We sell floor-care appliances under retailers' own labels, and the chains want a robot that vacuums and mops in one pass, with a dock that charges it and empties its dust. They bargain over the price every year. It's a mid-price product, so cost matters in every piece, but returns hurt us more. Plan for 60,000 sets a year.

The robot has to work under furniture with 95 mm of clearance, with a body no more than 360 mm across (brush bristles aside). It should find its way by mapping the rooms, drive at 0.25 m/s or more, stop at stairs, and get over door sills of 18 mm. I want at least 200 ml of dust and 250 ml of water on board, 0.35 kg together at most, 4 kPa of sealed suction and 90 minutes a charge on the gentle setting. Owners will cut hair out of it and rinse it, so the parts that clog must come out without a workshop.

The dock stands against a wall in a hallway. With the robot parked, the pair may reach 550 mm from the wall, and the dock may be 260 mm wide and 370 mm high. It should swallow ten full robot loads before anyone touches the dust. It runs on 230 V from a two-pin plug without earth and may draw 680 W while it empties. Keep the noise down as far as you can. The set has to pass the household appliance safety standards, IEC 60335-1 and 60335-2-2, with a class 1 laser if you use one. Keep the whole set under 6.5 kg, because people carry it home. Processes and suppliers are up to you.

# The design

**1. What the brief loads**

- The robot will weigh about 2.8 kg, or 3.15 kg with 0.35 kg of water and dust. Each drive wheel then carries about 10 N without the mop cloth.
- The hard cases are an 18 mm sill, a stop at a stair edge, and docking against spring-loaded contacts.
- In the dock, the hard case is mains power next to dust and water, without an earth.

**2. A flat roof, so the laser looks out of the front**

A scanner on the roof sees all round. The unit is 24 mm high, and its window starts about 6 mm above its foot. Sunk to that window in a roof at 81 mm, it would still reach 99 mm, over the 95 mm limit. I put it behind the bumper, under an infrared-clear band, and the robot is 83 mm high. The price is a view of roughly 160° ahead, broken by two bars of the bumper, so the robot must turn to map what is behind it.

**3. An upright dock without a ramp**

Emptying through the belly would need a ramp under the whole robot, another large moulding, and the wet cloth would climb it. Instead the robot backs into a recess on its own wheels, and a sprung nozzle meets a flap in its rear.

The bag stands above the motor. Side by side, the 95 mm motor would take over 40 % of the 228 mm width and leave a narrow, tall bag. The motor comes after the bag in the air path, so dust stays out of its impeller. The bag holds 3 l.

Two contact springs of about 1.2 N and two nozzle springs of about 1.3 N push the parked robot away with 5 N. The wheels push 2 × 0.2 N m / 34 mm = 11.8 N at rated torque. Whether the gear trains hold the robot with the power off needs a test.

**4. One box for dust and water**

Two separate containers would need two latches and two openings. One box fills the middle of the rear and slides out backwards. Dust sits in front, next to the roller, with the tank behind it. A 26 × 18 mm tunnel runs through the tank to the emptying flap. The pump rides in the box, so no water joint has to part when the box comes out; five spring contacts join the box's wiring to the robot's.

A mesh, a foam and a pleated filter lie over the dust. A 40 W blower beside the box, rated at 5 kPa sealed, draws through them.

**5. Wheels that follow the floor**

- Each 68 mm wheel hangs on an arm with 26 mm of drop.
- A long, soft spring pulls it down. Its rate is 0.16 N/mm. Stretched by 46 mm it gives 7.5 N, which over levers of 45 and 55 mm is about 6 N at the tyre. At full drop about 3 N remains. Both stay below the wheel's load, so without the cloth the arm rests on its upper stop on flat floors. With it, the tail rides on the cloth and each tyre keeps about 6 N.
- Three spur stages give 53.8:1. Two stages would need 88 teeth on the last wheel, 70 mm at module 0.8, larger than the tyre.
- At the 0.7 N m peak the last mesh carries 40 N. Over 4.8 mm of face at module 0.8, with a form factor of 0.3, that is 35 MPa. The acetal pinion yields at about 65 MPa, so it can take short peaks.
- The output turns in sintered bushes of 8 and 6 mm bore.

Stairs: the front drop sensors look 18.5 mm ahead of the caster's contact. From 0.3 m/s, rated torque stops 3.15 kg in 12 mm, which leaves about 20 ms for sensing. It needs a grip of about 0.6 on the tyres, and up to 11.8 / 12 = 1 with the cloth on, more than wet tiles give. Slowing to 0.25 m/s isn't enough: the same 20 ms leaves 13.5 mm, which takes 7.3 N, or a grip of 0.6 with the cloth on, still more than many wet tiles give. So the sensors must look further ahead of the caster; a braking test on wet tiles must set how far.

Sills: the chassis edge rises at 38° and the caster fork has its own ramp. A square 18 mm edge asks 10 N × 30 mm = 0.30 N m of each wheel, above rated torque and below peak. Head-on, friction alone would have to reach tan 62° = 1.9, more than rubber gives, so the 1.8 mm treads must catch the edge. If they slip in the test, they must be deeper.

**6. Brushes, water and hair**

- The 133 mm roller floats on a pivoted frame. Its motor and a 7:1 train give 0.04 N m at 1,300 rpm, or 2.1 N at the bristle tips.
- The side brush gets 0.03 N m at 160 rpm, or 0.4 N at 75 mm, and sweeps 47 mm beyond the body.
- The cloth is 5 mm thick in a 4 mm gap, so the robot's tail presses it down. Four outlets along its leading edge wet it.
- The roller guard unsnaps and the roller tilts out by its idle end. Two plugs under the dock open both bends of the floor duct.
- The caster pulls out downward. A common clip on its stem could only be undone inside the robot, so a split acetal ring holds it. Pulled, the ring closes from 4.8 to 4.2 mm and slips through the bore. Bending it takes 2.3 N mm over a ramp of 0.43 mm, so with half as much again for friction the pull peaks at 2 × 2.3 / 0.43 × 1.5 = 16 N. The caster weighs 15 g.

**7. Mains, leads and bought parts**

I buy the motors, blower, scanner, pump, cells, sensors, pleated filter and bag. The dock's motor is a class II unit with a thermal cut-out that draws 650 W at most. One of 680 W would use up the whole allowance, and charging can add 22 W. It delivers 0.125 N m at 30,000 rpm, or 390 W at the shaft. It sits in rubber inside a shroud, with foam pads before the exhaust grilles. Sole, lower shell, deck, shroud and cord clamp are flame-retardant ABS. A switch lets the motor run only with a bag in place.

Plugs of one series and size share one pin-out, so a wrong plug does no harm. The wheel motors' leads slacken as the arms drop. The dock's leads from above are plugged in through windows in the deck.

**8. Making 60,000 sets**

- Housings, arms and ducts: injection-moulded ABS, mostly with 2 to 3 mm walls and 0.6° of draft. Where steel shuts on steel under hooks, it leans 4°.
- Gears: moulded acetal running against PA6.
- Roller core, its blades and the dock's riser: extruded and cut, since their sections are constant.
- Tyres: TPU moulded over ABS hubs, keyed at the rim.
- Funnel, motor mounts and duct plugs: pressed EPDM. Bellows, mouth seal and filler plug: pressed silicone.
- Gaskets, foam filters and cloth: die cut.
- Charging strips: stamped phosphor bronze. Dock contacts: die-cast zinc. Both are nickel-plated.

**9. Order of assembly**

1. Build the wheel modules, roller frame, caster and box on the bench.
2. Fit sensors, caster, side drive, roller frame and wheel modules to the chassis, then fan, duct, scanner and main board.
3. Add battery and hatch from below, then upper shell, bumper, button and top plate. Slide in the box.
4. On the dock's sole, mount duct, nozzle, board and cord. Add lower shell, motor deck, riser and contacts, and plug in the leads.
5. Add upper shell, bag tub, filter, cage, bag and lid.

For service the bag lifts out under the lid, the box pulls out by its latch, and two screws free the battery hatch.

**10. Check against the brief**

- Height under 95 mm: met, 83 mm.
- Body under 360 mm: met, 317 mm.
- Parked depth under 550 mm: met, 494 mm from the front bead to the end of the cord grommet. The cord's bend comes on top.
- Dock 260 × 370 mm: met, 228 × 330 mm.
- Dust 200 ml, water 250 ml: met, about 250 and 300 ml.
- Ten loads: met by volume, 3 l / 250 ml = 12. A clogging bag may ask for a change sooner.
- Set under 6.5 kg: met, 5.5 kg.
- Suction 4 kPa: to be tested. The blower is rated at 5 kPa sealed, and leaks at the box will cost some of that.
- 0.25 m/s: to be tested, with brush and cloth drag. Rated motor speed gives 0.30 m/s.
- 90 minutes: to be tested. 37 Wh allows an average of 25 W. At full suction the blower alone takes 40 W, so the charge lasts less than an hour. The other motors, scanner and pump are rated at 28 W together, so their real draw must be measured; if the average passes 25 W, the cells must be larger.
- 18 mm sills and stairs: to be tested, on slippery floors too; missed at stairs with the cloth on.
- 230 V, 680 W: the voltage is met by the ratings, the power isn't shown. The motor draws 650 W at most, and the 24 V supply can add 24 V × 0.9 A = 22 W if charging goes on meanwhile. At 85 % efficiency the supply loses 4 W, and lamp, beacon and relay take 1 W: 650 + 22 + 4 + 1 = 677 W. That leaves 3 W on a guessed efficiency, so the dock board must cut the 24 V while it empties. The dock's draw at the plug, and whether it empties a full box, must be tested.
- Class 1 laser: met by the scanner's rating.
- Safety standards, noise and mapping: to be tested.
- Load of 0.35 kg: met with fluff, missed with grit. 300 g of water leaves 50 g for the dust, or 0.2 g/ml over 250 ml. Fluff is lighter, but a chamber full of sand weighs far more. 200 ml of sand alone weighs about 320 g, so the buyer must say whether the limit means household dust.
- Clogging parts out without a workshop: met for roller, side brush, caster and filters; the dock's floor duct stays in and is cleared through its plugs. The pull that frees the caster is to be tested.
- Rinsing: not shown. Water enters the box's pump room by the latch's slots and drains by those of the mop's hooks, so the pump and wiring there must be sealed, and the paper filter must stay dry.
- Few returns: not shown. Motors, gears and latches need endurance tests.
- Price: not costed. Tools, parts and assembly must be priced for 60,000 sets a year.

Weak spots: the scanner's narrow view, and a light dock that a push of a few newtons on the open lid can tip. Its feet stand at the edge of the sole, which puts the rear ones about 59 mm behind the centre of gravity. At the lid's upper edge, 2.7 kg × 9.81 m/s² × 59 mm / 484 mm = 3.2 N still tips it back; with the rear feet 12 mm further in, 2.6 N would. Backward, the wall catches it. Against a fall forward, a strap is packed with the set: one end sticks to the tower's back, the other is screwed to the wall. The dock must pass a tilt test, lid open, without the strap.

Not yet in the model that follows:

- Holding up its release: the stop at stairs, the grip on square sills, the 24 V cut-off, the sealing of the box's pump and wiring, and the buyer's answer on the load.
- The dock's wall strap, a bought part.

design.py (build123d, millimetres) builds the pieces and their assembly, and ends with product, the parts list, where each made piece names the folder of its shop programs. Its other words: bodies: what moves as one, the first standing still; joins: how the copies of a body hold; joints: a tree, each at 0 in the pose drawn; stops: copies that meet at the end of a range; couples: gears, screws, belts and cables; followers: pushed along until they touch; springs: their two ends; cables: drawn only; order: each copy with the way it comes from, and how far; show: about six seconds of the product at work; beside: lies by the product; bends: pressed aside as the other moves; limbs: a latch, tab or flap that bends as part of its piece; yearly: how many are made in a year; spec: the ratings, loads, sizes and flows of such a product; drives: what moves each axis; tools: tool points with their payload. Part 1 of 5:

FILE: design.py
"""The origin is on the floor under the robot's centre. The robot faces -y, its left is +x, and the tower stands at +y."""
import functools
import math

from build123d import *


ADD, CUT, KEEP = Mode.ADD, Mode.SUBTRACT, Mode.INTERSECT
SIDES = (1, -1)  # left, right


def pairs(*places):
    """Each place on the left and on the right."""
    return [(side * x, y) for x, y in places for side in SIDES]


def polar(radius, degrees, about=(0, 0)):
    return about[0] + radius * math.cos(math.radians(degrees)), about[1] + radius * math.sin(math.radians(degrees))


def bearing(a, b):
    """Direction from a to b in degrees."""
    return math.degrees(math.atan2(b[1] - a[1], b[0] - a[0]))


def between(a, from_a, b, from_b):
    """The centre that lies at these distances from a and b, right of the line from a to b."""
    span = math.dist(a, b)
    return polar(from_a, bearing(a, b) - math.degrees(math.acos((from_a**2 + span**2 - from_b**2) / (2 * from_a * span))), a)


def centres(stage):
    module, pinion, wheel = stage
    return module * (pinion + wheel) / 2


# Mouldings
WALL, DRAFT, PLAY, PRESS, PIN_PRESS, GLUE = 2, 0.6, 0.2, 0.04, 0.025, 0.1
SLOPE = math.tan(math.radians(DRAFT))
CORNER_R, ROOT_R, RIB_R = WALL / 2, 0.8, 0.6  # inside corners: between walls, at the root of a wall, at the root of a rib
SHUT_OFF = 4  # the lean of steel that shuts on steel
ST29 = {"pilot": 2.3, "clear": 3.2, "boss": 6, "depth": 9}  # thread-forming screw ST2.9
ST22 = {"pilot": 1.7, "clear": 2.4, "boss": 4.6, "depth": 6}  # thread-forming screw ST2.2

# Robot: outside
HEIGHT, SKIRT_Z = 83, 22
SHELL_R, SHOULDER_Y, SHOULDER_R = 157, 6, 6
PLATE_R, PLATE_Z, DECK_Z = 146, 79, 77
BUMPER_R, BUMPER_END_Y, BUMPER_Z, LIP_Z = 158.4, -4, 24, 76.6
BEAD_Z, BEAD_HIGH, BEAD_HALF_ANGLE = 30, 1.8, 87
BAND_Z, BAND_HIGH, BAND_THICK, BAND_HALF_ANGLE = 55, 32, 1.8, 73
EYE_SIZE, EYE_Z = (34, 14), 56.5
KEY_SIZE, KEY_Y, KEY_PITCH = (42, 20), -93, 22
KEY_PLACES = [(0, KEY_Y + side * KEY_PITCH / 2) for side in SIDES]
VENT_COUNT, VENT_PITCH, VENT_WIDE, VENT_FIRST_Y, VENT_Y, VENT_Z = 11, 8.6, 3.4, 18, (27, 104), (39, 65)

# Robot: chassis and covers
FLOOR_Z, FLOOR_R, RIM_Z, RIM_R, REAR_RIM_R, CHAMFER_SLOPE = 10, 138, 19.5, 149, 154.6, 0.79
FLOOR_TOP = FLOOR_Z + WALL
SHELL_SCREWS, SHELL_SEAT_Z = pairs((68, -113), (76, -35), (88, 109)), 63
SIDE_HOOKS, FRONT_HOOKS, HOOK_WIDE, HOOK_Z = [(129, 52), (102, -88), (94, 98)], pairs((38, -130)), 6, 70.5
RIB_THICK, RIB_TOPS = 1.3, (RIM_Z, 17)
RIBS = ([((0, -48), (40, -48)), ((14, -48.5), (14, -60)), ((37, -88), (53, -88)), ((53, -88), (78.5, -58)), ((78.5, -58), (76, -35)), ((26, -99), (26, -111))],
        [((74, 58), (133, 58)), ((74, 78), (122, 78))])  # front and rear, on each side
BUMPER_TRAVEL, BUMPER_PEGS, LEDGE_R, STRIP_R, BUFFER_X = 4, pairs((142, -38)), 151, 150.6, 14
STRIP_SCREWS = pairs(*(polar(153.8, angle - 90) for angle in (15, 38, 52)))
BUMPER_GATE = polar(156.3, bearing((0, 0), STRIP_SCREWS[0]))  # on the foot of a screw boss
BUMPER_WINDOWS = [(-35, 35, -144), (46, 89, -120), (-89, -46, -120), (128, 153, -52), (-153, -128, -52)]  # from x, to x, back to y; the outer pair ends square across the wall
BUMPER_SPRING_X, BUMPER_SPRING_Y, BUMPER_SPRING_Z = 56, (-142.5, -125.5), 30
FLAG_X, FLAG_Y, SWITCH_EAR, SWITCH_Z = 78, -125, 10, 28
DROP_SIZE, DROP_TAB, DROP_Z = (14, 8), 9, 18
DROP_SENSORS = [(26, -137.5, 5.5, 0), (-26, -137.5, 5.5, 0), (108, -75.5, 0, 90), (-108, -75.5, 0, -90)]  # x, y, lift, turn; the front pair looks down 18 ahead of the caster
DROP_SCREWS = [(*polar(DROP_TAB, turn + 90, (x, y)), DROP_Z + lift) for x, y, lift, turn in DROP_SENSORS]
WALL_SENSOR, WALL_SENSOR_Z = (-118, -73), 48
RECEIVER_X, RECEIVER_Y, RECEIVER_Z, RECEIVER_D = 94, 126, 58, 5
SPEAKER, SPEAKER_Z, SPEAKER_EAR = (-112, 68), 22, 19
SPEAKER_SCREWS = [(SPEAKER[0], SPEAKER[1] + side * SPEAKER_EAR) for side in SIDES]
SCANNER_Y, SCANNER_Z, SCANNER_SCREWS = -124, 44, pairs((37, -127), (26, -111))
BATTERY_Y, BATTERY_SIZE = -79.5, (70, 37)  # four 18650 cells
BAY_TOP, BATTERY_SOCKET, SOCKET_SIZE, SOCKET_SCREW = FLOOR_TOP + BATTERY_SIZE[1] + PLAY + WALL, (32.4, BATTERY_Y), (11.6, 5.6), (40, -70)
BLADE_SIZE, BLADE_Z, BLADE_PITCH = (2.8, 0.5), (44, 55), 2.5  # they enter the pack at its protection board, beyond the cells
BLADES = [(BATTERY_SOCKET[0], BATTERY_Y + k * BLADE_PITCH) for k in (-1, 0, 1)]
HATCH_SIZE, HATCH_SCREWS, HATCH_SINK = (96, 42), pairs((42.5, BATTERY_Y)), 2.4
SKID_X, SKID_Y, SKID_Z = (-60, 0, 60), (-52, -37, -32), 6.2
BOARD_X, BOARD_Y, BOARD_Z, BOARD_THICK, BOARD_SCREWS = 66, (-99, -37), 56, 1.6, pairs((53, -88), (40, -48))
REAR_SOCKETS_Y, PLUG_WINDOW = -41.5, (88, 28)
KEY_BOARD_Y, KEY_BOARD_Z, KEY_BOARD_SIZE, KEY_SWITCH_HIGH = KEY_Y + 3, 70, (42, 40), 3.4
KEY_SCREWS, KEY_TRAVEL, KEY_PLAY, KEY_GATE_Y = pairs((17, KEY_BOARD_Y)), 0.3, 0.3, KEY_SIZE[0] / 2 + 0.7

# Gears: module, teeth of the pinion, teeth of the wheel
WHEEL_STAGES = [(0.5, 12, 48), (0.7, 12, 44), (0.8, 12, 44)]  # 53.8 : 1
ROLLER_STAGES = [(0.5, 12, 56), (0.8, 18, 27)]  # 7 : 1
GEAR_SHIFT, GEAR_BACKLASH, GEAR_PIN = 0.25, 0.14, 2
GEAR_HUB_R, GEAR_GATE_R, THRUST_D = 3.2, 2.6, 3.6  # the stub of a gear's gate runs clear outside the collar that the hub bears on
CASE_DEPTH, CASE_WALL, GEAR_FOOT, GEAR_TOP, GEAR_FACE = 12.4, 1.8, 2.5, 12.2, 4
MOTOR_D, MOTOR_LONG, MOTOR_BOSS, MOTOR_HOLES = 24.4, 31, 6.4, 17  # frame size 370

# Wheel modules; places in the arm are (y, z) from the axle
WHEEL_D, WHEEL_X, HUB_D, TREAD_COUNT = 68, (104, 121), 59, 20
AXLE_Z, ARM_X, ARM_DROP = WHEEL_D / 2, 122, 27
ARM_PIVOT, ARM_PIVOT_D, ARM_MOTOR = (-55, -9), 5, (-48, 12)
ARM_GEAR_2 = polar(centres(WHEEL_STAGES[2]), 178)
ARM_GEAR_1 = between(ARM_GEAR_2, centres(WHEEL_STAGES[1]), ARM_MOTOR, centres(WHEEL_STAGES[0]))
ARM_CIRCLES = [((0, 0), 20.6), (ARM_GEAR_1, 14.8), (ARM_MOTOR, 13.6), (ARM_PIVOT, 4.7)]
ARM_SCREWS, ARM_TAIL = [(-14, 22.5), (-42, -12.3), (22.6, 0)], (31, 1.5, -3.5)
ARM_EYE, ARM_FINGER, FINGER_D, EYE_D, EYE_HOLE = (-58, 36.5), (-56, 30), 4, 5.2, 2  # on its horn: the spring's eye, and the finger that presses the lift switch
FINGER_DEEP, HORN_THICK = 5.5, 3.2  # at full drop the finger's flat face lands on a rib of the hood, beside the switch; the horn is this thick below its eye
ARM_MOTOR_SCREWS = [polar(MOTOR_HOLES / 2, bearing(ARM_MOTOR, ARM_GEAR_1) + side * 90, ARM_MOTOR) for side in SIDES]
AXLE_D, AXLE_SQUARE, AXLE_SHOULDER, AXLE_END = 8, 5.6, -4.9, -11
AXLE_BUSH, CASE_BUSH, JOURNAL_PLAY = (AXLE_D, 11, 6), (6, 9, 4), 0.16  # sintered bushes to ISO 2795: bore, outside, length
BUSH_LIP, BUSH_LAND, BUSH_FACE, COVER_BUSH_FACE = 1, 2.5, GEAR_FOOT - PLAY, 9.4  # a bush is pressed into a land without draft up to a lip, and a gear bears on its face
HOOD_X, HOOD_Y, HOOD_TOP = (83, 100, 141), (-65.3, -24.6, 38.8), 72
HOOD_SCREWS, HOOD_LEAD = [(78.5, -58), (95.5, 31), (131, 43.3)], (91, -34)
STOP_RIB_LONG, STOP_RIB_LINTEL, TYRE_ROOM = 32, 3, 1.5
SPRING_X, SPRING_SLOT, HOOD_EYE = ARM_X + WALL / 2, 8, (24, HOOD_TOP - WALL / 2)  # the spring lies in a slot of the hood's roof
MICROSWITCH_SIZE, MICROSWITCH_DEEP, LEVER_THICK, LEVER_SWING = (5.8, 12.8), 6.5, 0.3, 16  # D2F-L; it switches half way through its lever's swing
DROPPED_FINGER = polar(math.dist(ARM_PIVOT, ARM_FINGER), bearing(ARM_PIVOT, ARM_FINGER) - ARM_DROP, (ARM_PIVOT[0], AXLE_Z + ARM_PIVOT[1]))
LIFT_LEVER = (ARM_X - 8, DROPPED_FINGER[0] + FINGER_D / 2 + LEVER_THICK / 2, HOOD_TOP - 1.5)  # its hinge: the lever is pressed flat at full drop
LIFT_SCREW = (LIFT_LEVER[0], LIFT_LEVER[1] + 12)

# Caster and side brush
CASTER_Y, CASTER_TRAIL, CASTER_D, CASTER_WIDE, FORK_TOP, STEM_D, STEM_Z = -124, 5, 18, 12, 27, 4, (22, 39)
FORK_FOOT, FORK_R, FORK_RAMP_Y, FORK_RAMP = 3.5, 16.8, -6, 35
BRUSH, BRUSH_REACH, BRUSH_ARM, BRUSH_ANGLE, BRUSH_ARMS = (-93, -94), 75, 45, 207, 3
BRUSH_KNEE, BRUSH_BEND_R, BRUSH_DROOP, TUFT_THICK, TUFT_STRANDS = (22, 7.7), 40, 14, 1.6, 7  # the arms curve down, so that the free bristles reach 5 below the floor
BRUSH_SQUARE, SIDE_DRIVE_Z, SIDE_DRIVE_SCREWS = 4, 22, [(-76, -77), (-58, -104)]

# Roller module
ROLLER_Y, ROLLER_D, ROLLER_X, CORE_D, CORE_SQUARE, ROLLER_ROWS = -3, 38, (-65, 68), 20, 7.5, 3
ROLLER_Z = ROLLER_D / 2
TUNNEL_R, TUNNEL_X, GUARD_Z = 20, 76, 7.6
FRAME_PIVOT_Y, FRAME_ARM_X, FRAME_DROP, FRAME_LIFT, FRAME_STOP_Y, TRUNNION_D = -48, 50, 1.5, 7, -32, 5
SADDLE_X, KEEPER_Y, KEEPER_THICK = 55, -57, 1.5
KEEPER_Z = ROLLER_Z + TRUNNION_D / 2 + 0.1
ROLLER_GEAR = (centres(ROLLER_STAGES[1]), 0)
ROLLER_MOTOR = (ROLLER_GEAR[0] + centres(ROLLER_STAGES[0]), 0)
ROLLER_CIRCLES = [((0, 0), 13.8), (ROLLER_GEAR, 16.8), (ROLLER_MOTOR, 13.6), (ROLLER_GEAR, 16.8)]
ROLLER_CASE_SCREWS = [(1, 15.8), (1, -15.8), (37, 15.6)]
ROLLER_MOTOR_SCREWS = [(ROLLER_MOTOR[0], side * MOTOR_HOLES / 2) for side in SIDES]
ROLLER_SQUARE, BLOCK_X, BLOCK_WIDE = 4.2, 72.5, 12
DOG_SQUARE, DOG_PLAY, DOG_LONG, DOG_SHOULDER = 10, 0.7, 6, BUSH_FACE - CASE_BUSH[2] - BUSH_LIP - PLAY
THROAT_X, THROAT_Z, THROAT_Y, GUARD_END_Y, LATCH_X = 32, (21, 37), 21, 23, (38, 45)
GUARD_LUG, GUARD_LUG_HIGH, GUARD_LUG_PITCH = (RIB_THICK, 6), 4, 28  # two lugs inside the tunnel's idle end keep the guard from sliding along the roller
SEAT_R, SEAT_X, SEAT_TOP, SEAL_LIP_Z, SEAL_SQUEEZE = 76.4, 40, 51.6, (14.3, 42.3), 0.7  # the seal's seat on the box is an arc about the frame's pivot

# Air path
FAN, FAN_D, FAN_Z, FAN_INLET, IMPELLER_D = (104, 69), 56, (26, 50), 26, 50
FAN_SCREWS = [polar(33, 228, FAN), polar(33, 100, FAN)]
DUCT_Z, DUCT_Y, DUCT_SCREWS, OUTLET_X, OUTLET_Z = (52, 72), (2, 24.6), [(90, -4), (84, 95)], (-32, 58), 64
OUTLET_FOAM = 5

# Dust and water box
BOX_X, BOX_Y, BOX_Z, BOX_FLOOR = 72, 28, (FLOOR_TOP, 72), FLOOR_TOP + 1.8
DUST_Y, TANK_Y, DRY_Y, FILTER_Z = (30, 81), (82.6, 125), 126.6, 50  # 250 ml of dust, 300 ml of water
FILTER_PLAY, HEPA_Z, HEPA_INSETS = 0.5, (FILTER_Z + WALL + 3.3, 63.3, 69.5), (-0.8, 2.2, 3.8)  # its foot, pleats and frame; its foam, frame and pleats
PORT_X, PORT_Z, PORT_Y, DOOR_SWING, DOOR_BAY = 13, (15, 33), 137, 80, (21.6, 36.4)  # the flap opens clear of the tower's nozzle; half width and top of its bay
DOOR_PIN = (-17, PORT_Y + 2.4)
INLET_Z, FLAP_AXIS, FLAP_AXLE_D, FLAP_END, FLAP_SWING = (25, 39), (32.4, 43), 3.6, BOX_X - WALL - 0.8, 80
FLAP_STOP = polar(13.2, FLAP_SWING - 90, FLAP_AXIS)  # the tip of the rib that the open inlet flap lies on
BOX_LID_AXIS, BOX_LID_SWING, COVER_Y, LID_KEEPER_X, LID_KEEPER_Y = (78.8, BOX_Z[1]), 106, 81.5, 62, (34, 62)
CATCH_X, CATCH_WIDE, CATCH_Y, CATCH_Z, CATCH_RIB, CATCH_BEND = 65.5, 8.4, (26.4, 27.8), 61, (3.6, 1.1), 5  # the lid's loops snap under two ribs of the box
FILLER, FILLER_D, BOX_PADS, PAD_SIZE = (45, 104), 16, (-36, 136), (16, 7)
PLUNGERS, PLUNGER_TRAVEL, CENTRE_EYE_Z = [(3 * k, 0) for k in range(-2, 3)], 0.7, 49
LATCH_Y, LATCH_WIDE, LATCH_KEY_Y, LATCH_KEY_Z, LATCH_BEND, LINTEL_Z = 129, 22, 144.5, 55.5, 3, 75.4
TUNNEL_TOP, PUMP_SEAT, PUMP_D, VALVE = 35, DOOR_BAY[1] + 1.8, 14, (38, 135)
PUMP, PUMP_SCREW = (135.5, PUMP_SEAT + PUMP_D / 2), (-28, 135.5)
TEE, TEE_BLOCK, TEE_ARM = (30.2, 120.5, BOX_Z[1] - 1.5), (4.4, 3), 5
STRIP_ANGLE, STRIP_WIDE, STRIP_THICK, STRIP_BEND, STRIP_LEGS, STRIP_GAP = 16.8, 20, 0.3, 0.6, (14, 8), 2.6
MOP_HOOK, MOP_HOOK_WIDE = (45.5, 130), 4
MOP_PEGS, MOP_Z, MOP_R, MOP_Y, MOP_TAPES = pairs((50, 100), (52, 133)), 4, 144, 66, pairs((45, 95))
CLOTH_THICK, OUTLET_PITCH, OUTLET_Y = 5, 64, MOP_Y + 7  # four water outlets along the mop's leading edge

# Tower; its pieces stand on their own centre line
TOWER_Y, TOWER_SIZE, TOWER_R, TOWER_HIGH, TOWER_WALL, TOWER_DRAFT = 245, (228, 162), 62, 330, 3, 0.6
SOLE_Z, SEAM_Z, LID_Z, LID_THICK, LINER_WALL = (2, 5), 148, 325, 2.5, 3
TOP_INSET = (LID_Z - SEAM_Z) * math.tan(math.radians(TOWER_DRAFT))
RECESS_Y, RECESS_FLOOR, RECESS_MOUTH = -63, (70, 101.5, 14), (124, 132, 20)  # half width, top, corner
RECESS_BLENDS = (11, 8)  # at its mouth, at its floor
INSERT_SIZE, INSERT_Z, INSERT_THICK = (121, 38), 75, 1.5
POST_X, POST_SIZE, POST_TIP_Y = 47.5, (22.8, 10.8), -91
LIGHT_SIZE, LIGHT_Z, GRIP_WIDE = (9, 3.2), 160, 54
GRILLE_SIZE, GRILLE_Z, GRILLE_PITCH, GRILLE_HOLE = (58, 64), 103, 4, 1.9

# Tower: inside
SOLE_SCREWS, FEET = pairs((104, -26), (66, 70)), pairs((86, -58), (80, 64))  # the feet stand as far out as the sole allows
TOWER_DECK_Z, DECK_SCREWS = 46, pairs((60, -46), (46, 62))
NOZZLE_Z, NOZZLE_D, NOZZLE_BORE, NOZZLE_FLOAT, FUNNEL_SIZE = 25, 28, 25, (-2, 3), (64, 33)
NOZZLE_EAR_X, NOZZLE_EAR_Y, NOZZLE_SEAT_Y, BELLOWS_Y = 23, -57.4, -40, (-48, -21)
FUNNEL_NECK, BELLOWS_BORE, BELLOWS_FOLD = 26.4, 27.1, 3  # bores of the funnel's neck and the bellows' cuffs before they are stretched on, and the depth of the folds
FLOOR_DUCT_Y, FLOOR_DUCT_TOP, FLOOR_DUCT_SCREWS = -20, 43, [(-18.4, -13), (-25, 32.4), (-70, 32.4)]
RISER, RISER_D, RISER_Z = (-82, 13), 30, (43, 166)
CLEAN_OUTS, CLEAN_OUT_D = [(-4, 10), RISER], 22  # under both bends of the floor duct
TURBINE, TURBINE_D, TURBINE_Z, TURBINE_INLET = (0, 13), 95, (52, 113, 140), 30
TURBINE_BRIDGE, FOOT_WALL, FOOT_HIGH, SEAL_CLAMP = (22, 40), 5, 9, 0.6  # the motor's bearing bridge keys it in its rubber foot, and the foot in the deck
SHROUD_TOP, SHROUD_SCREWS = 145.5, [polar(56, angle, TURBINE) for angle in (35, 145, 225, 315)]
TUB_Z, TUB_INSET, TUB_SCREWS = (156, 324), 9.5, [polar(37, angle, TURBINE) for angle in (45, 135, 225, 315)]
TUB_FLOOR, TUB_GATE_X = TUB_Z[0] + LINER_WALL, TOWER_SIZE[0] / 2 - TOP_INSET - TOWER_WALL - PLAY
WELL_R, WELL_Z, MOTOR_FILTER, SCREEN_R, SCREEN_FINS, FIN_TOP = 30, (149, 151.5), (64, 5), 41, 12, TUB_FLOOR + 15  # the inlet's well under its foam filter
FLOOR_RIBS, FLOOR_RIB_HIGH, WALL_RIB_PITCH, WALL_RIB_PROUD, WALL_RIB_HIGH = 24, 6, 24, 2.2, 120  # they hold the bag off, so that all its fleece breathes
COLLAR_X, COLLAR_SLOT, BAG_PORT_Z, BAG_PORT_D, COLLAR_WIDE, PORT_FOAM = -64.6, 4, 200, 26, 54, 4
ELBOW_D, ELBOW_TOP, COLLAR_BACK = 34.4, BAG_PORT_Z + 21, COLLAR_X + COLLAR_SLOT + 0.3  # the collar lies on the drafted lips of its slot
ELBOW_SCREWS, BAG_SWITCH = [(RISER[0] + 2, RISER[1] + side * 23) for side in SIDES], (COLLAR_BACK - 1, RISER[1] + 16)
BAG_EAR, BAG_SEAT = 14, 6.5
BAG_SCREW, BAG_SWITCH_Z = (BAG_SWITCH[0] + BAG_EAR, BAG_SWITCH[1]), TUB_FLOOR + 1
PAD_X, SOUND_PAD = 99, (8, 50, 92)
LID_SWING, LID_FOAM, LID_RIB_PITCH, LID_RIB_Z, LID_RIM_Z = 95, 5, 25, 317.5, LID_Z + 0.3
KNUCKLE_R, HEEL, HEEL_DROP, HINGE_PIN, LUG_X, KNUCKLE_X = 3, 5.5, 1.2, (3, 32), (22, 41), (14, 48.3)  # each lug of the tub lies between two knuckles of the lid
MAGNETS, MAGNET_SIZE, MAGNET_Z = pairs((38, -73.5)), (20, 3, 2), 325.5
HINGE = (TOWER_SIZE[1] / 2 - TOP_INSET + HEEL * (SLOPE - math.cos(math.radians(LID_SWING))) + HEEL_DROP * math.sin(math.radians(LID_SWING)), LID_RIM_Z - 1)
CONTACT_SIZE, CONTACT_NOSE, CONTACT_FLANGE_Y, CONTACT_FLOAT = (17.8, 5.8), 1, -85, (-2, 2.5)
CONTACT_Y = ((SHELL_R + STRIP_THICK + CONTACT_NOSE - (POST_X - CONTACT_SIZE[1] / 2 + CONTACT_NOSE) * math.sin(math.radians(STRIP_ANGLE)))
             / math.cos(math.radians(STRIP_ANGLE)) - CONTACT_NOSE - TOWER_Y)  # its nose lies on the robot's charging strip
HOLDER_Y, HOLDER_SCREWS, CONTACT_LEAD_Z, BEACON_Z = -54, pairs((35, 67)), 81.5, 84
BEACON_PEGS, BEACON_LEDS, BAFFLE_X, BAFFLE_TIP_Y = pairs((22, BEACON_Z)), pairs((2.6, BEACON_Z), (9.6, BEACON_Z)), (-7, 0, 7), -68.6  # four coded beams; the inner two overlap on the centre line
DOCK_BOARD_X, DOCK_BOARD_Y, DOCK_BOARD_Z, DOCK_BOARD_SCREWS = (19, 98), (-36, 52), 12, [(23, -32), (94, -32), (23, 48), (94, 48)]
CORD_X, CORD_Z, CORD_D, CLAMP_Y = 14, 9, 5, 66
CLAMP_SCREWS, CLAMP_Z = [(CORD_X + side * 7, CLAMP_Y) for side in SIDES], CORD_Z + CORD_D / 2 - 0.9
PLUG, PLUG_Z, SAFE_SOCKETS_Y, MAINS_SOCKETS_Y = (-26, 116), 16.5, -30, 45

# Sockets of the boards: centre, turn and ways
SOCKETS = {
    "battery": (61.3, -71, 90, 3), "side brush": (-61.5, -75, 90, 2), "wall sensor": (-61.5, -66.5, 90, 3), "scanner": (29, -94.5, 0, 4),
    "speaker": (-52, REAR_SOCKETS_Y, 0, 2), "roller": (-20, REAR_SOCKETS_Y, 0, 2), "box": (-9, REAR_SOCKETS_Y, 0, 5), "keys": (6, REAR_SOCKETS_Y, 0, 5), "fan": (52, REAR_SOCKETS_Y, 0, 4),
    **{f"{hand} {name}": (side * x, y, turn, ways) for side, hand in zip(SIDES, ("left", "right")) for name, x, y, turn, ways in (
        ("bumper switch", 61.5, -93, 90, 3), ("side drop sensor", 61.5, -83.5, 90, 3), ("wheel", 61.5, -54, 90, 6), ("lift switch", 61.5, -42.5, 90, 2),
        ("front drop sensor", 41, -94.5, 0, 3), ("receiver", 30, REAR_SOCKETS_Y, 0, 3))},
    "key board": (0, KEY_BOARD_Y + 16, 0, 5),
    "cord": (42, MAINS_SOCKETS_Y, 0, 2), "turbine": (70, MAINS_SOCKETS_Y, 0, 2),
    **{name: (x, SAFE_SOCKETS_Y, 0, ways) for name, x, ways in (("contacts", 54, 2), ("beacon", 66, 5), ("lamp", 76.5, 2), ("bag switch", 84.5, 2))},
}
# Sockets of one series and size have one pin-out, so that no lead fits where it would do harm
PLUG_PITCH = {"VH": 3.96, "XH": 2.5, "PH": 2, "ZH": 1.5, "PicoBlade": 1.25}  # JST and Molex series
PLUG_SERIES = {"battery": "VH", "contacts": "XH", "fan": "XH", "speaker": "PicoBlade",
               **dict.fromkeys(("left lift switch", "right lift switch", "scanner", "keys", "lamp"), "ZH")}  # the other low-voltage plugs are PH
DECK_WINDOWS = [((22, 20), SOCKETS["turbine"][:2]), ((46, 20), (70, SAFE_SOCKETS_Y))]  # straight over the dock board's sockets, which are plugged through them


# Outlines

def rect(x0, x1, y0, y1, r=0):
    with BuildSketch() as outline:
        with Locations(((x0 + x1) / 2, (y0 + y1) / 2)):
            RectangleRounded(abs(x1 - x0), abs(y1 - y0), r) if r else Rectangle(abs(x1 - x0), abs(y1 - y0))
    return outline.sketch


def tiles(size, *places, r=0):
    with BuildSketch() as outline:
        with Locations(*(places or [(0, 0)])):
            RectangleRounded(*size, r) if r else Rectangle(*size)
    return outline.sketch


def disc(d, *places):
    with BuildSketch() as outline:
        with Locations(*(places or [(0, 0)])):
            Circle(d / 2)
    return outline.sketch


def oblong(size, *places, turn=0, grow=0):
    with BuildSketch() as outline:
        with Locations(*(places or [(0, 0)])):
            SlotOverall(size[0] + 2 * grow, size[1] + 2 * grow, rotation=turn)
    return outline.sketch


def link(a, b, wide):
    """A round-ended bar from a to b."""
    return oblong((math.dist(a, b) + wide, wide), ((a[0] + b[0]) / 2, (a[1] + b[1]) / 2), turn=bearing(a, b))


def poly(*points):
    """A polygon; a third number rounds that corner."""
    corners = [point[:2] for point in points]
    turning = sum(a[0] * b[1] - a[1] * b[0] for a, b in zip(corners, corners[1:] + corners[:1]))
    with BuildSketch() as outline:
        Polygon(*(corners if turning > 0 else corners[::-1]), align=None)
        for x, y, r in (point for point in points if len(point) == 3):
            fillet(outline.vertices().sort_by_distance((x, y))[0], r)
    return outline.sketch


def rounded(shape, r):
    with BuildSketch() as outline:
        add(shape)
        fillet(outline.vertices(), r)
    return outline.sketch


def doorway(x, z, wide, lean=DRAFT):
    """An arch that is open to the floor."""
    half, rise = polar(wide / 2, lean, (0, z))
    foot = half + rise * math.tan(math.radians(lean))
    with BuildSketch() as outline:
        with BuildLine():
            Polyline((x - half, rise), (x - foot, 0), (x + foot, 0), (x + half, rise))
            ThreePointArc((x + half, rise), (x, z + wide / 2), (x - half, rise))
        make_face()
    return outline.sketch


def belt(circles, inset=0):
    """The outline that wraps circles, listed anticlockwise."""
    circles = [(at, r - inset) for at, r in circles]
    steps = list(zip(circles, circles[1:] + circles[:1]))
    ways = [bearing(a, b) - math.degrees(math.acos((ra - rb) / math.dist(a, b))) for (a, ra), (b, rb) in steps]
    with BuildSketch() as outline:
        with BuildLine():
            for k, ((a, ra), (b, rb)) in enumerate(steps):
                wrap = (ways[k] - ways[k - 1]) % 360
                ThreePointArc(polar(ra, ways[k - 1], a), polar(ra, ways[k] - wrap / 2, a), polar(ra, ways[k], a))
                Line(polar(ra, ways[k], a), polar(rb, ways[k], b))
        make_face()
    return outline.sketch


def teeth(module, count, shift):
    """An involute spur gear of 20 degrees, a tooth on +x."""
    pitch, pressure = module * count / 2, math.radians(20)
    base, tip, root = pitch * math.cos(pressure), pitch + module * (0.9 + shift), pitch - module * (1.2 - shift)
    thick = (math.pi / 2 + 2 * shift * math.tan(pressure) - GEAR_BACKLASH / 2) / count + math.tan(pressure) - pressure
    low = max(base, root)
    flank = [(r, math.degrees(thick - math.tan(math.acos(base / r)) + math.acos(base / r))) for r in (low, (2 * low + tip) / 3, tip)]
    foot = flank[0][1]
    with BuildLine(mode=Mode.PRIVATE) as tooth:
        for side in SIDES:
            ThreePointArc(*(polar(r, side * half) for r, half in flank))
            if root < low:
                Line(polar(root, side * foot), polar(low, side * foot))
        Line(polar(tip, -flank[2][1]), polar(tip, flank[2][1]))
        Line(polar(root, foot), polar(root, 360 / count - foot))
    with BuildSketch() as outline:
        make_face([edge.rotate(Axis.Z, 360 * k / count) for k in range(count) for edge in tooth.edges()])
    return outline.sketch


def pinion_teeth(stage):
    return teeth(stage[0], stage[1], GEAR_SHIFT)


def wheel_teeth(stage):
    return teeth(stage[0], stage[2], -GEAR_SHIFT)


# Features. They work on the part that is being built, between two levels along an axis.
# Outlines are drawn in (x, y) along z, in (y, z) along x and in (x, z) along y.

PLANES = {"z": (Plane.XY, 1), "x": (Plane.YZ, 1), "y": (Plane.XZ, -1)}


def slab(outline, start, end, mode=ADD, along="z", draft=0):
    """An extrusion."""
    plane, sense = PLANES[along]
    way = plane.z_dir * sense * math.copysign(1, end - start)
    extrude(plane.offset(sense * start) * outline, amount=abs(end - start), dir=way, taper=draft, mode=mode)


def pad(outline, root, tip, mode=ADD, along="z", draft=DRAFT, r=0):
    """An extrusion that narrows from its root by the draft; r rounds its tip."""
    if r:
        with BuildPart() as body:
            slab(outline, root, tip, ADD, along, draft)
            fillet(body.edges().group_by(getattr(Axis, along.upper()))[-1 if tip > root else 0], r)
        add(body.part, mode=mode)
    else:
        slab(outline, root, tip, mode, along, draft)


def pocket(outline, mouth, floor, along="z", draft=DRAFT, r=0):
    pad(outline, mouth, floor, CUT, along, draft, r)


def footed(outline, floor, tip, r, along="z"):
    """A drafted wall whose root is rounded into the floor that it stands on."""
    box = outline.bounding_box()
    with BuildPart() as wall:
        slab(rect(box.min.X - 2 * r, box.max.X + 2 * r, box.min.Y - 2 * r, box.max.Y + 2 * r), floor, floor - math.copysign(0.5, tip - floor), along=along)
        pad(outline, floor, tip, along=along)
        fillet(wall.edges().filter_by_position(getattr(Axis, along.upper()), floor - 0.01, floor + 0.01).filter_by(lambda edge: edge.is_interior), r)
    add(wall.part)


def turned(profile, places=((0, 0),), mode=ADD, along="z", arc=(0, 360)):
    """A profile of (radius, level) revolved at each place."""
    plane, sense = PLANES[along]
    with BuildPart() as body:
        revolve(Plane.XZ.rotated((0, 0, arc[0])) * poly(*((r, sense * level, *corner) for r, level, *corner in profile)), Axis.Z, arc[1] - arc[0])
    with Locations(*(plane.location * Pos(*at) for at in places)):
        add(body.part, mode=mode)


def rods(d, places, start, end, mode=ADD, along="z"):
    turned([(0, start), (d / 2, start), (d / 2, end), (0, end)], places, mode, along)


def posts(d, places, root, tip, mode=ADD, along="z", draft=DRAFT, floor=None):
    """Drafted pins, or cored holes, of diameter d at the tip. Where the level of a floor is given, they are rounded into it."""
    r = d / 2 + math.tan(math.radians(draft)) * abs(tip - (root if floor is None else floor))
    foot = [(r, root)] if floor is None else [(r + RIB_R + 0.05, root), (r + RIB_R + 0.05, floor), (r, floor, RIB_R)]
    turned([(0, root), *foot, (d / 2, tip), (0, tip)], places, mode, along)


def bores(d, places, mouth, floor, along="z", lead=0.3):
    """Holes with a lead-in chamfer."""
    inside = mouth + math.copysign(lead, floor - mouth)
    turned([(0, mouth), (d / 2 + lead, mouth), (d / 2, inside), (d / 2, floor), (0, floor)], places, CUT, along)


def pilots(screw, places, mouth, floor, along="z"):
    """Drafted pilot holes for thread-forming screws, with a lead-in."""
    r, lean = screw["pilot"] / 2, SLOPE * abs(floor - mouth) / 2
    turned([(0, mouth), (r + 0.3, mouth), (r + lean, mouth + math.copysign(0.3, floor - mouth)), (r - lean, floor), (0, floor)], places, CUT, along)


def bosses(screw, places, root, tip, along="z", depth=None, floor=None):
    posts(screw["boss"], places, root, tip, ADD, along, floor=floor)
    pilots(screw, places, tip, tip + math.copysign(depth or screw["depth"], root - tip), along)


def pillars(places, underside, top, floor=None):
    """Tall screw bosses on a floor, cored from below."""
    posts(7.2, places, underside + 1, top, floor=floor)
    posts(3.8, places, underside, top - ST29["depth"] - 1.5, CUT)
    pilots(ST29, places, top, top - ST29["depth"])


def fence(outside, inside, root, tip):
    """A closed drafted wall."""
    with BuildPart() as wall:
        pad(outside, root, tip)
        pocket(inside, tip, root)
    add(wall.part)


# Robot: covers

def rear_plan(inset):
    return rounded(disc(2 * (SHELL_R - inset)) & rect(-200, 200, SHOULDER_Y + inset, 200), SHOULDER_R - inset)


def vent_slots(wide=VENT_WIDE):
    """Slots at 45 degrees; the long ones are bridged in the middle."""
    slots, middle = [], sum(VENT_Z) / 2
    for k in range(VENT_COUNT):
        y = VENT_FIRST_Y + k * VENT_PITCH
        start, end = max(middle - VENT_Z[1], VENT_Y[0] - y), min(middle - VENT_Z[0], VENT_Y[1] - y)
        half, bridge = (start + end) / 2, 1.7
        for a, b in [(start, half - bridge), (half + bridge, end)] if end - start > 10 else [(start, end)]:
            slots.append(link((y + a, middle - a), (y + b, middle - b), wide))
    return Sketch() + slots


def box_doorway():
    with BuildPart() as doorway:
        pad(rect(-BOX_X - 1.2, BOX_X + 1.2, 120, 190), SKIRT_Z - 1, LINTEL_Z)
    return doorway.part


def hook_places():
    """Where the top plate's hooks hang, and the way that each barb points."""
    return [((side * x, y), 90 - 90 * side) for x, y in SIDE_HOOKS for side in SIDES] + [(at, -90) for at in FRONT_HOOKS]


def at_hooks(outline):
    return Sketch() + [Pos(*at) * Rot(0, 0, turn) * outline for at, turn in hook_places()]


def make_upper_shell(vent=VENT_WIDE):
    ledge_z, front_r, keeper_z, (keeper_front, keeper_rear) = LIP_Z - WALL, 140, BOX_Z[1] + WALL + PLAY, LID_KEEPER_Y
    with BuildPart() as shell:
        pad(rear_plan(0), SKIRT_Z, HEIGHT)
        pocket(rear_plan(WALL), SKIRT_Z, DECK_Z)
        pocket(rect(-144, 144, 0, 12), SKIRT_Z, DECK_Z)
        # the rim slopes down to the top plate's seat, and is cored from below
        turned([(0, PLATE_Z), (PLATE_R + 0.3, PLATE_Z), (PLATE_R + 0.3, 80.6), (149, 80.9), (153.6, HEIGHT), (155, HEIGHT), (156, 82.3), (156.6, 80.5),
                (160, 80.5), (160, 85), (0, 85)], mode=CUT)
        turned([(148.5, DECK_Z - 1), (148.5, 78.6), (153, 80.4), (154.1, 80.4), (154.3, DECK_Z - 1)], mode=CUT, arc=(5, 175))
        # front half: the deck steps down to a ledge on which the bumper slides, and whose edge stops it
        with BuildPart(mode=Mode.PRIVATE) as front:
            turned([(0, DECK_Z), (front_r - WALL, DECK_Z), (front_r - WALL, ledge_z), (LEDGE_R, ledge_z), (LEDGE_R, LIP_Z), (front_r, LIP_Z), (front_r, PLATE_Z), (0, PLATE_Z)])
            slab(rect(-160, 160, -160, SHOULDER_Y + 1.5), 70, 80, KEEP)
        add(front.part)
        for side in SIDES:
            pad(rect(side * 143, side * 145.6, -14, SHOULDER_Y + 1.8), ledge_z + 1, SKIRT_Z)
            pad(rect(side * 144, side * (LEDGE_R - 0.1), SHOULDER_Y - 0.7, SHOULDER_Y + 1.8), ledge_z + 1, SKIRT_Z)
            slab(rect(side * (front_r - 1), side * 144.5, SHOULDER_Y + 0.4, SHOULDER_Y + 1.5), LIP_Z, DECK_Z + 1)
        slab(oblong((11, 7), *((x, y + 2) for x, y in STRIP_SCREWS), turn=90), ledge_z, LIP_Z, CUT)
        slab(oblong((3.6 + BUMPER_TRAVEL, 3.3), *((x, y + BUMPER_TRAVEL / 2 + 0.3) for x, y in BUMPER_PEGS), turn=90), ledge_z, LIP_Z, CUT)
        add(box_doorway(), mode=CUT)
        for side in SIDES:
            slab(vent_slots(vent), side * 105, side * 160, CUT, "x")
        rods(RECEIVER_D, pairs((RECEIVER_X, RECEIVER_Z)), 118, 135, CUT, "y")  # dock receivers
        bosses(ST29, SHELL_SCREWS, DECK_Z + 1, SHELL_SEAT_Z + WALL)
        bosses(ST22, KEY_SCREWS, DECK_Z + 1, KEY_BOARD_Z + BOARD_THICK)
        slab(oblong(KEY_SIZE, (0, KEY_Y), turn=90, grow=1.8), DECK_Z, PLATE_Z, CUT)
        slab(tiles(PAD_SIZE, BOX_PADS), DECK_Z, PLATE_Z, CUT)
        slab(tiles(PLUG_WINDOW, (0, REAR_SOCKETS_Y), r=4), DECK_Z, PLATE_Z, CUT)  # the shell's leads are plugged in through it before the top plate goes on
        for side in SIDES:  # ramps that press the filter lid onto its seal as the box slides in
            slab(poly((keeper_front, DECK_Z + 1), (keeper_front, keeper_z), (keeper_rear, keeper_z), (keeper_rear + 14, DECK_Z + 1)),
                 side * (LID_KEEPER_X - 0.6), side * (LID_KEEPER_X + 0.6), along="x")
        pad(at_hooks(rect(0.1, 1.9, -4, 4)), DECK_Z + 1, HOOK_Z)
        slab(at_hooks(rect(-2.6, 0.1, -HOOK_WIDE / 2 - 0.3, HOOK_WIDE / 2 + 0.3)), DECK_Z, PLATE_Z, CUT)
    return shell.part


def make_top_plate():
    top = PLATE_Z + WALL
    with BuildPart() as hook:
        slab(poly((-1.2, top - 1), (-1.1, HOOK_Z - 2.5), (-0.3, HOOK_Z - 2.5), (0.7, HOOK_Z - 0.5), (0.7, HOOK_Z), (0, HOOK_Z), (0, top - 1)),
             -HOOK_WIDE / 2, HOOK_WIDE / 2, along="y")
    with BuildPart() as plate:
        turned([(0, PLATE_Z), (126, PLATE_Z), (PLATE_R, PLATE_Z + 0.5), (PLATE_R, top), (0, top)])
        fillet(plate.edges().filter_by(GeomType.CIRCLE).sort_by(Axis.Z)[-1], 0.8)
        slab(oblong(KEY_SIZE, (0, KEY_Y), turn=90, grow=0.3), PLATE_Z, top, CUT)
        with Locations(*(Pos(*at) * Rot(0, 0, turn) for at, turn in hook_places())):
            add(hook.part)
    return plate.part


def make_button():
    switch_top, flange = KEY_BOARD_Z + BOARD_THICK + KEY_SWITCH_HIGH, PLATE_Z - KEY_PLAY
    with BuildPart() as button:
        slab(oblong(KEY_SIZE, turn=90), flange, PLATE_Z + WALL + 0.1)
        fillet(button.edges().group_by(Axis.Z)[-1], 0.4)
        slab(oblong(KEY_SIZE, turn=90, grow=1.5) & tiles((KEY_SIZE[0], 2 * KEY_GATE_Y)), flange - 1.2, flange)  # its flat ends leave room for the gate's stub
        slab(oblong(KEY_SIZE, turn=90, grow=-1.5), flange - 1.2, PLATE_Z + 0.6, CUT)
        posts(2.4, [(x, y - KEY_Y) for x, y in KEY_PLACES], PLATE_Z + 1, switch_top)
    return button.part


def band_blank(grow):
    """The black band's shape: a strip of the bumper's drum with round ends and edges that lean by 5 degrees."""
    inner, outer, lean = BUMPER_R - BAND_THICK, BUMPER_R + 5 * grow, math.tan(math.radians(5))
    half = lambda r: BAND_HIGH / 2 + grow + (r - BUMPER_R) * lean
    with BuildPart() as end:
        turned([(0, 150), (half(150) - 0.1, 150), (half(165) - 0.1, 165), (0, 165)], [(0, BAND_Z)], along="x")
    with BuildPart() as band:
        turned([(r, BAND_Z + side * half(r)) for r, side in ((150, -1), (165, -1), (165, 1), (150, 1))], arc=(-90 - BAND_HALF_ANGLE, -90 + BAND_HALF_ANGLE))
        with Locations(*(Rot(0, 0, -90 + side * BAND_HALF_ANGLE) for side in SIDES)):
            add(end.part)
        turned([(inner, 30), (outer, 30), (outer, 80), (inner, 80)], mode=KEEP)
    return band.part


def bumper_windows():
    """Openings behind the band for the laser and the wall sensor."""
    with BuildPart() as windows:
        for x0, x1, back in BUMPER_WINDOWS:
            pad(rect(x0, x1, BAND_Z - 12, BAND_Z + 13, 2), -160, back, along="y")
    return windows.part


def make_bumper():
    with BuildPart() as bead:  # it fades out toward the ends
        revolve(Plane.XZ.rotated((0, 0, -90 - BEAD_HALF_ANGLE)) * (disc(2 * BEAD_HIGH + 1.2, (BUMPER_R - 0.6, BEAD_Z)) & rect(BUMPER_R - 0.5, 170, 0, 60)), Axis.Z, 2 * BEAD_HALF_ANGLE)
        slab(rect(0.4 - BUMPER_R, BUMPER_R - 0.4, -170, 0), 0, 60, KEEP)
    with BuildPart() as bumper:
        turned([(BUMPER_R - 0.1, BUMPER_Z), (BUMPER_R, BEAD_Z - 1), (BUMPER_R, 80.8), (157.8, 82.3), (156.8, HEIGHT), (155.4, HEIGHT), (150.7, 79.8), (150.2, 79.2), (145, 79.2), (145, LIP_Z),
                (150.6, LIP_Z), (154.2, 79.6), (155, 79.6), (155.5, 35), (156.2, 34), (156.35, BUMPER_Z)], arc=(180, 360))
        slab(poly((BUMPER_END_Y, HEIGHT), (BUMPER_END_Y - SLOPE * HEIGHT, 0), (10, 0), (10, HEIGHT)), -170, 170, CUT, "x")
        add(bead.part)
        pad(Sketch() + [link(at, polar(155.4, bearing((0, 0), at)), 5.5) for at in STRIP_SCREWS], 79.7, BUMPER_Z)
        pilots(ST22, STRIP_SCREWS, BUMPER_Z, BUMPER_Z + 8)
        rods(3, BUMPER_PEGS, LIP_Z - 2.4, LIP_Z + 1.8)
        slab(Sketch() + [rect(x, math.copysign(145, x), y - 1.5, y + 1.5) for x, y in BUMPER_PEGS], LIP_Z, LIP_Z + 1.8)
        add(band_blank(0.15), mode=CUT)
        add(bumper_windows(), mode=CUT)
    return bumper.part


def make_window_band():
    with BuildPart() as band:
        add(band_blank(0))
        slab(oblong(EYE_SIZE, (0, EYE_Z)), -165, -150, CUT, "y")
    return band.part


def peg_cores(bite=0):
    """The room under the pegs of the bumper's springs. It widens downward, so that the core pins shut off."""
    seat_y, under = BUMPER_SPRING_Y[0], BUMPER_SPRING_Z - 1.5
    flare = (under - SKIRT_Z) * math.tan(math.radians(SHUT_OFF))
    with BuildPart() as cores:
        for x, _ in pairs((BUMPER_SPRING_X, 0)):
            loft([Plane.XY.offset(z) * rect(x - 1 - grow, x + 1 + grow, seat_y - bite, seat_y + 3 + grow) for z, grow in ((SKIRT_Z, flare), (under, 0))], ruled=True)
    return cores.part


def make_bumper_strip():
    seat_y = BUMPER_SPRING_Y[0]
    with BuildPart() as strip:
        turned([(155.4, SKIRT_Z), (BUMPER_R - 0.8, SKIRT_Z), (BUMPER_R, SKIRT_Z + 0.8), (BUMPER_R, BUMPER_Z), (155.4, BUMPER_Z)], arc=(180, 360))
        slab(rect(-170, 170, BUMPER_END_Y - 0.6, 10), 0, 40, CUT)
        turned([(STRIP_R, SKIRT_Z), (156, SKIRT_Z), (156, BUMPER_Z), (STRIP_R, BUMPER_Z)], arc=(215, 325))
        for side in SIDES:
            x = side * BUMPER_SPRING_X
            slab(rect(x - 3.8, x + 3.8, seat_y - 1.6, seat_y), SKIRT_Z, BUMPER_Z)
            pad(rect(x - 3.8, x + 3.8, seat_y - 1.6, seat_y), BUMPER_Z, BUMPER_SPRING_Z + 4)
            slab(rect(x - 1, x + 1, seat_y - 1, seat_y + 3), BUMPER_SPRING_Z - 1.5, BUMPER_SPRING_Z + 1.5)
            pad(rect(side * FLAG_X - 0.8, side * FLAG_X + 0.8, -133, FLAG_Y), SKIRT_Z, SWITCH_Z + 6)
        add(peg_cores(), mode=CUT)
        slab(link(STRIP_SCREWS[0], BUMPER_GATE, 2.8), BUMPER_Z - 0.6, BUMPER_Z, CUT)  # room for the stub of the bumper's gate
        rods(ST22["clear"], STRIP_SCREWS, SKIRT_Z, BUMPER_Z, CUT)
    return strip.part


# Robot: chassis

def hood_plan(inset):
    (x0, x1, x2), (y0, y1, y2) = HOOD_X, HOOD_Y
    with BuildSketch() as plan:
        add(poly((x0 + inset, y0 + inset), (x2 - inset, y0 + inset), (x2 - inset, y2 - inset), (x1 + inset, y2 - inset), (x1 + inset, y1 - inset), (x0 + inset, y1 - inset)))
        corners = plan.vertices().group_by(Axis.X)
        fillet(corners[2], 8 - inset)
        fillet(plan.vertices().filter_by(lambda v: v.X < x2 - 10), 3 - inset / 2)
    return plan.sketch


def on_side(outline, side):
    return outline if side > 0 else Sketch() + [face.mirror(Plane.YZ) for face in outline.faces()]

def make_chassis():
    root, collar = FLOOR_Z + 1, 1.8
    battery_top, hatch_seat, (skid_front, skid_knee, skid_end) = BAY_TOP - WALL, FLOOR_TOP + HATCH_SINK, SKID_Y
    rise = lambda r: FLOOR_Z + (r - FLOOR_R) * CHAMFER_SLOPE
    with BuildPart() as chassis:
        turned([(0, FLOOR_Z), (REAR_RIM_R, FLOOR_Z), (REAR_RIM_R, 24), (152.5, 24), (FLOOR_R - 0.7, FLOOR_TOP), (0, FLOOR_TOP)])
        slab(rect(-160, 160, -160, 13), RIM_Z, 30, CUT)
        slab(rect(-160, 160, -160, 13) - disc(2 * RIM_R), 0, 30, CUT)
        # bay of the box
        for side in SIDES:
            footed(rect(side * (BOX_X - 2), side * (BOX_X + 2.8), BOX_Y - 1, 132), FLOOR_TOP, BOX_Z[1], ROOT_R)
        pocket(rect(-BOX_X - 0.6, BOX_X + 0.6, BOX_Y - 5, 170), BOX_Z[1], FLOOR_TOP, r=CORNER_R)
        pocket(rect(-BOX_X - 0.6, BOX_X + 0.6, 113, 170), BOX_Z[1], FLOOR_TOP)
        slab(rect(-64, 64, 62, 170, 6) + rect(-BOX_X + 0.03, BOX_X - 0.03, 115, 170), 0, FLOOR_TOP, CUT)
        slab(tiles((10, 2), *pairs((64, BOX_Y - 0.4))), root, FLOOR_TOP + 3)
        for ribs, top in zip(RIBS, RIB_TOPS):
            for (x0, y0), (x1, y1) in ribs:
                for side in SIDES:
                    footed(link((side * x0, y0), (side * x1, y1), RIB_THICK), FLOOR_TOP, top, RIB_R)
        # wheel wells
        for side in SIDES:
            with BuildPart(mode=Mode.PRIVATE) as well:
                footed(hood_plan(0), FLOOR_TOP, RIM_Z, ROOT_R)
                pocket(hood_plan(collar), RIM_Z, FLOOR_TOP, r=ROOT_R)
                rods(2 * RIM_R - 2, [(0, 0)], 0, 30, KEEP)
            add(well.part if side > 0 else well.part.mirror(Plane.YZ))
            opening = rect(HOOD_X[1] + 2.4, HOOD_X[2] - 2.4, -55, HOOD_Y[2] - 2.4, 6)
            slab(on_side(opening, side), 0, RIM_Z, CUT)
        bosses(ST29, pairs(*HOOD_SCREWS), root, RIM_Z, depth=RIM_Z - FLOOR_Z, floor=FLOOR_TOP)
        # roller opening, saddles of the frame's pivots and its lower stops
        slab(rect(-82, 82, -28, 25.5, 2) + rect(-95, -70, -23.5, 21, 2), 0, FLOOR_TOP, CUT)
        pad(tiles((2.4, 13.4), *pairs((SADDLE_X, FRAME_PIVOT_Y - 0.7))), root, KEEPER_Z)
        slab(link((FRAME_PIVOT_Y, ROLLER_Z), (FRAME_PIVOT_Y, 30), TRUNNION_D + PLAY), -60, 60, CUT, "x")
        bosses(ST29, pairs((SADDLE_X, KEEPER_Y)), root, KEEPER_Z, floor=FLOOR_TOP)
        pad(tiles((7, 2), *pairs((FRAME_ARM_X, FRAME_STOP_Y - 1))), root, ROLLER_Z - TRUNNION_D / 2 - (FRAME_STOP_Y - FRAME_PIVOT_Y) * math.tan(math.radians(FRAME_DROP)))
        # skids lead a threshold onto the roller guard
        for x in SKID_X:
            slab(poly((skid_front, root), (skid_front, FLOOR_Z), (skid_knee, SKID_Z), (skid_end, SKID_Z), (skid_end, root)), x - 1, x + 1, along="x")
        posts(4.6, [(0, (skid_knee + skid_end) / 2)], root, SKID_Z)
        # battery bay
        slab(tiles((HATCH_SIZE[0] + 4.4, HATCH_SIZE[1] + 4.4), (0, BATTERY_Y), r=4), root, FLOOR_TOP + WALL)
        footed(tiles((BATTERY_SIZE[0] + 6, BATTERY_SIZE[1] + 5.4), (0, BATTERY_Y), r=3), FLOOR_TOP + WALL, BAY_TOP, ROOT_R)
        pad(link(*HATCH_SCREWS, ST29["boss"] + 0.2), FLOOR_TOP + 1, hatch_seat + 10.5)
        posts(12.4, HATCH_SCREWS, FLOOR_TOP + 1, hatch_seat + 1.8)
        bosses(ST22, [SOCKET_SCREW], FLOOR_TOP + 1, BAY_TOP)
        pocket(tiles((BATTERY_SIZE[0] + 2, BATTERY_SIZE[1] + 1.4), (0, BATTERY_Y), r=1.5), FLOOR_TOP, battery_top, r=CORNER_R)
        slab(tiles((HATCH_SIZE[0] + 0.4, HATCH_SIZE[1] + 0.4), (0, BATTERY_Y), r=3), 0, FLOOR_TOP, CUT)
        slab(tiles((6, 2), (0, BATTERY_Y - HATCH_SIZE[1] / 2)), 0, FLOOR_TOP, CUT)  # room for the stub of the hatch's gate
        posts(9.1, HATCH_SCREWS, FLOOR_TOP, hatch_seat, CUT)
        pilots(ST29, HATCH_SCREWS, hatch_seat, hatch_seat + ST29["depth"])
        slab(oblong(SOCKET_SIZE, BATTERY_SOCKET, turn=90, grow=PLAY), battery_top - CORNER_R, BAY_TOP, CUT)
        # wells of the caster and the side brush
        turned([(0, root), (21, root), (21, FLOOR_TOP), (20, FLOOR_TOP, ROOT_R), (19.8, 30, CORNER_R + WALL), (4, 30, CORNER_R), (3.9, STEM_Z[1]), (0, STEM_Z[1])], [(0, CASTER_Y)])
        turned([(0, 0), (18.2, 0), (17.8, 28, CORNER_R), (3.5, 28), (3.5, FORK_TOP), (0, FORK_TOP)], [(0, CASTER_Y)], CUT)
        bores(STEM_D + PLAY, [(0, CASTER_Y)], FORK_TOP, STEM_Z[1])
        turned([(0, root), (16, root), (16, FLOOR_TOP), (15.1, FLOOR_TOP, ROOT_R), (15, SIDE_DRIVE_Z, CORNER_R + WALL), (0, SIDE_DRIVE_Z)], [BRUSH])
        turned([(0, 0), (13.2, 0), (13, SIDE_DRIVE_Z - WALL, CORNER_R), (0, SIDE_DRIVE_Z - WALL)], [BRUSH], CUT)
        rods(8, [BRUSH], 0, SIDE_DRIVE_Z, CUT)
        bosses(ST29, SIDE_DRIVE_SCREWS, root, SIDE_DRIVE_Z, floor=FLOOR_TOP)
        # buffers of the bumper's strip, and troughs of its springs
        buffer_y = BUMPER_TRAVEL - math.sqrt(STRIP_R**2 - (BUFFER_X + 1) ** 2)
        pad(tiles((1.8, 9), *pairs((BUFFER_X, buffer_y + 4.4))), root, BUMPER_Z)
        back = BUMPER_SPRING_Y[1]
        for side in SIDES:
            x = side * BUMPER_SPRING_X
            pad(rect(x - 5.4, x + 5.4, back - 7, back + 1.8) - rect(x - 3.45, x + 3.45, back - 9, back - 0.2), root, BUMPER_SPRING_Z + 4)
            pad(rect(x - 0.8, x + 0.8, back - 7, back + 0.5), root, BUMPER_SPRING_Z - 3.4)
        # seats of sensors, fan and speaker
        pad(tiles((DROP_SIZE[0] + 3, DROP_SIZE[1] + 3), *((x, y) for x, y, lift, _ in DROP_SENSORS if lift), r=2), root, RIM_Z)
        slab(Sketch() + [Pos(x, y) * Rot(0, 0, turn) * tiles((DROP_SIZE[0] + PLAY, DROP_SIZE[1] + PLAY), r=1) for x, y, _, turn in DROP_SENSORS], 0, RIM_Z, CUT)
        for x, y, z in DROP_SCREWS:
            bosses(ST22, [(x, y)], root, z, floor=FLOOR_TOP)
        bosses(ST22, pairs((FLAG_X, FLAG_Y + SWITCH_EAR)), root, SWITCH_Z, depth=8, floor=FLOOR_TOP)
        bosses(ST22, SPEAKER_SCREWS, root, SPEAKER_Z, floor=FLOOR_TOP)
        bosses(ST29, FAN_SCREWS, root, FAN_Z[0], depth=10, floor=FLOOR_TOP)
        for places, top in ((SCANNER_SCREWS, SCANNER_Z), (BOARD_SCREWS, BOARD_Z), (DUCT_SCREWS, DUCT_Z[0]), ([WALL_SENSOR], WALL_SENSOR_Z)):
            pillars(places, FLOOR_Z, top, FLOOR_TOP)
        # screw towers under the upper shell
        posts(9.6, SHELL_SCREWS, root, SHELL_SEAT_Z + WALL, floor=FLOOR_TOP)
        posts(6.4, SHELL_SCREWS, FLOOR_Z, SHELL_SEAT_Z, CUT)
        rods(ST29["clear"], SHELL_SCREWS, SHELL_SEAT_Z, SHELL_SEAT_Z + WALL, CUT)
        # the underside rises all round, for thresholds of 18
        turned([(FLOOR_R - 2, rise(FLOOR_R - 2)), (160, rise(FLOOR_R - 2)), (160, rise(160))], mode=CUT)
    return chassis.part


def make_battery_hatch():
    screws = [(x, y - BATTERY_Y) for x, y in HATCH_SCREWS]
    with BuildPart() as hatch:
        slab(tiles(HATCH_SIZE, r=2.8), 0, WALL)
        posts(8.7, screws, 1, WALL + HATCH_SINK)
        posts(5.9, screws, 0, HATCH_SINK, CUT)
        rods(ST29["clear"], screws, HATCH_SINK, WALL + HATCH_SINK, CUT)
        slab(oblong((16, 4), (0, 14)), 0, 0.6, CUT)
    return hatch.part


# Gear cases and gears. Level 0 is the face that the motor is screwed to.

def gear_case(circles, screws, pins, motor, motor_screws):
    pad(belt(circles), 0, CASE_DEPTH)
    pocket(belt(circles, CASE_WALL), CASE_DEPTH, WALL, r=CORNER_R)
    rods(6, motor_screws, WALL, WALL + CORNER_R, CUT)
    bosses(ST22, screws, 0, CASE_DEPTH)
    rods(THRUST_D, pins, 1, GEAR_FOOT - 0.1)
    bores(GEAR_PIN - PIN_PRESS, pins, GEAR_FOOT - 0.1, 0, lead=0.2)
    bores(MOTOR_BOSS + PLAY, [motor], 0, WALL)
    rods(3.2, motor_screws, 0, WALL, CUT)


def bush_seat(bush, mouth, face, way):
    """The hole for a bush that is pressed in this way, up to a lip, until its face stands at that level."""
    floor, r = face + way * bush[2], (bush[1] - PRESS) / 2
    land = floor - way * BUSH_LAND
    mouth_r = r + 2 * SLOPE * abs(land - mouth)
    turned([(0, mouth), (mouth_r + 0.3, mouth), (mouth_r, mouth + way * 0.3), (r, land), (r, floor), (0, floor)], mode=CUT)
    rods(bush[0] + 1, [(0, 0)], floor, floor + way * BUSH_LIP, CUT)


def gear_cover(circles, screws, pins, clear, bevel, bush_face):
    """A cover with a lip that laps inside the case, except where clear lies."""
    slab(belt(circles, 0.1), CASE_DEPTH, CASE_DEPTH + WALL - bevel)
    pad(belt(circles, 0.1), CASE_DEPTH + WALL - bevel, CASE_DEPTH + WALL, draft=45)
    rods(ST22["boss"] + 0.6, screws, CASE_DEPTH, CASE_DEPTH + WALL)
    slab(belt(circles, CASE_WALL + 0.1) - belt(circles, CASE_WALL + 1.1) - disc(7, *screws) - clear, CASE_DEPTH - 1, CASE_DEPTH)
    rods(ST22["clear"], screws, CASE_DEPTH, CASE_DEPTH + WALL, CUT)
    bores(GEAR_PIN + 0.1, pins, CASE_DEPTH, CASE_DEPTH + WALL)
    mouth = min(bush_face + PLAY, CASE_DEPTH)
    rods(CASE_BUSH[1] + 3, [(0, 0)], mouth, bush_face + CASE_BUSH[2] + BUSH_LIP)
    bush_seat(CASE_BUSH, mouth, bush_face, 1)


def web(stage, hub_r, face, other_face):
    """Cores a gear wheel from one face down to its web."""
    rim_r, floor = stage[0] * (stage[2] / 2 - 1.5) - 1.4, other_face + math.copysign(1.8, face - other_face)
    turned([(hub_r, face), (rim_r, face), (rim_r - 0.2, floor), (hub_r + 0.2, floor)], mode=CUT)


def make_motor_pinion():
    with BuildPart() as pinion:
        slab(pinion_teeth(WHEEL_STAGES[0]), 0, GEAR_FACE + 0.6)
        bores(2 - PRESS, [(0, 0)], 0, GEAR_FACE + 0.6, lead=0.2)
    return pinion.part
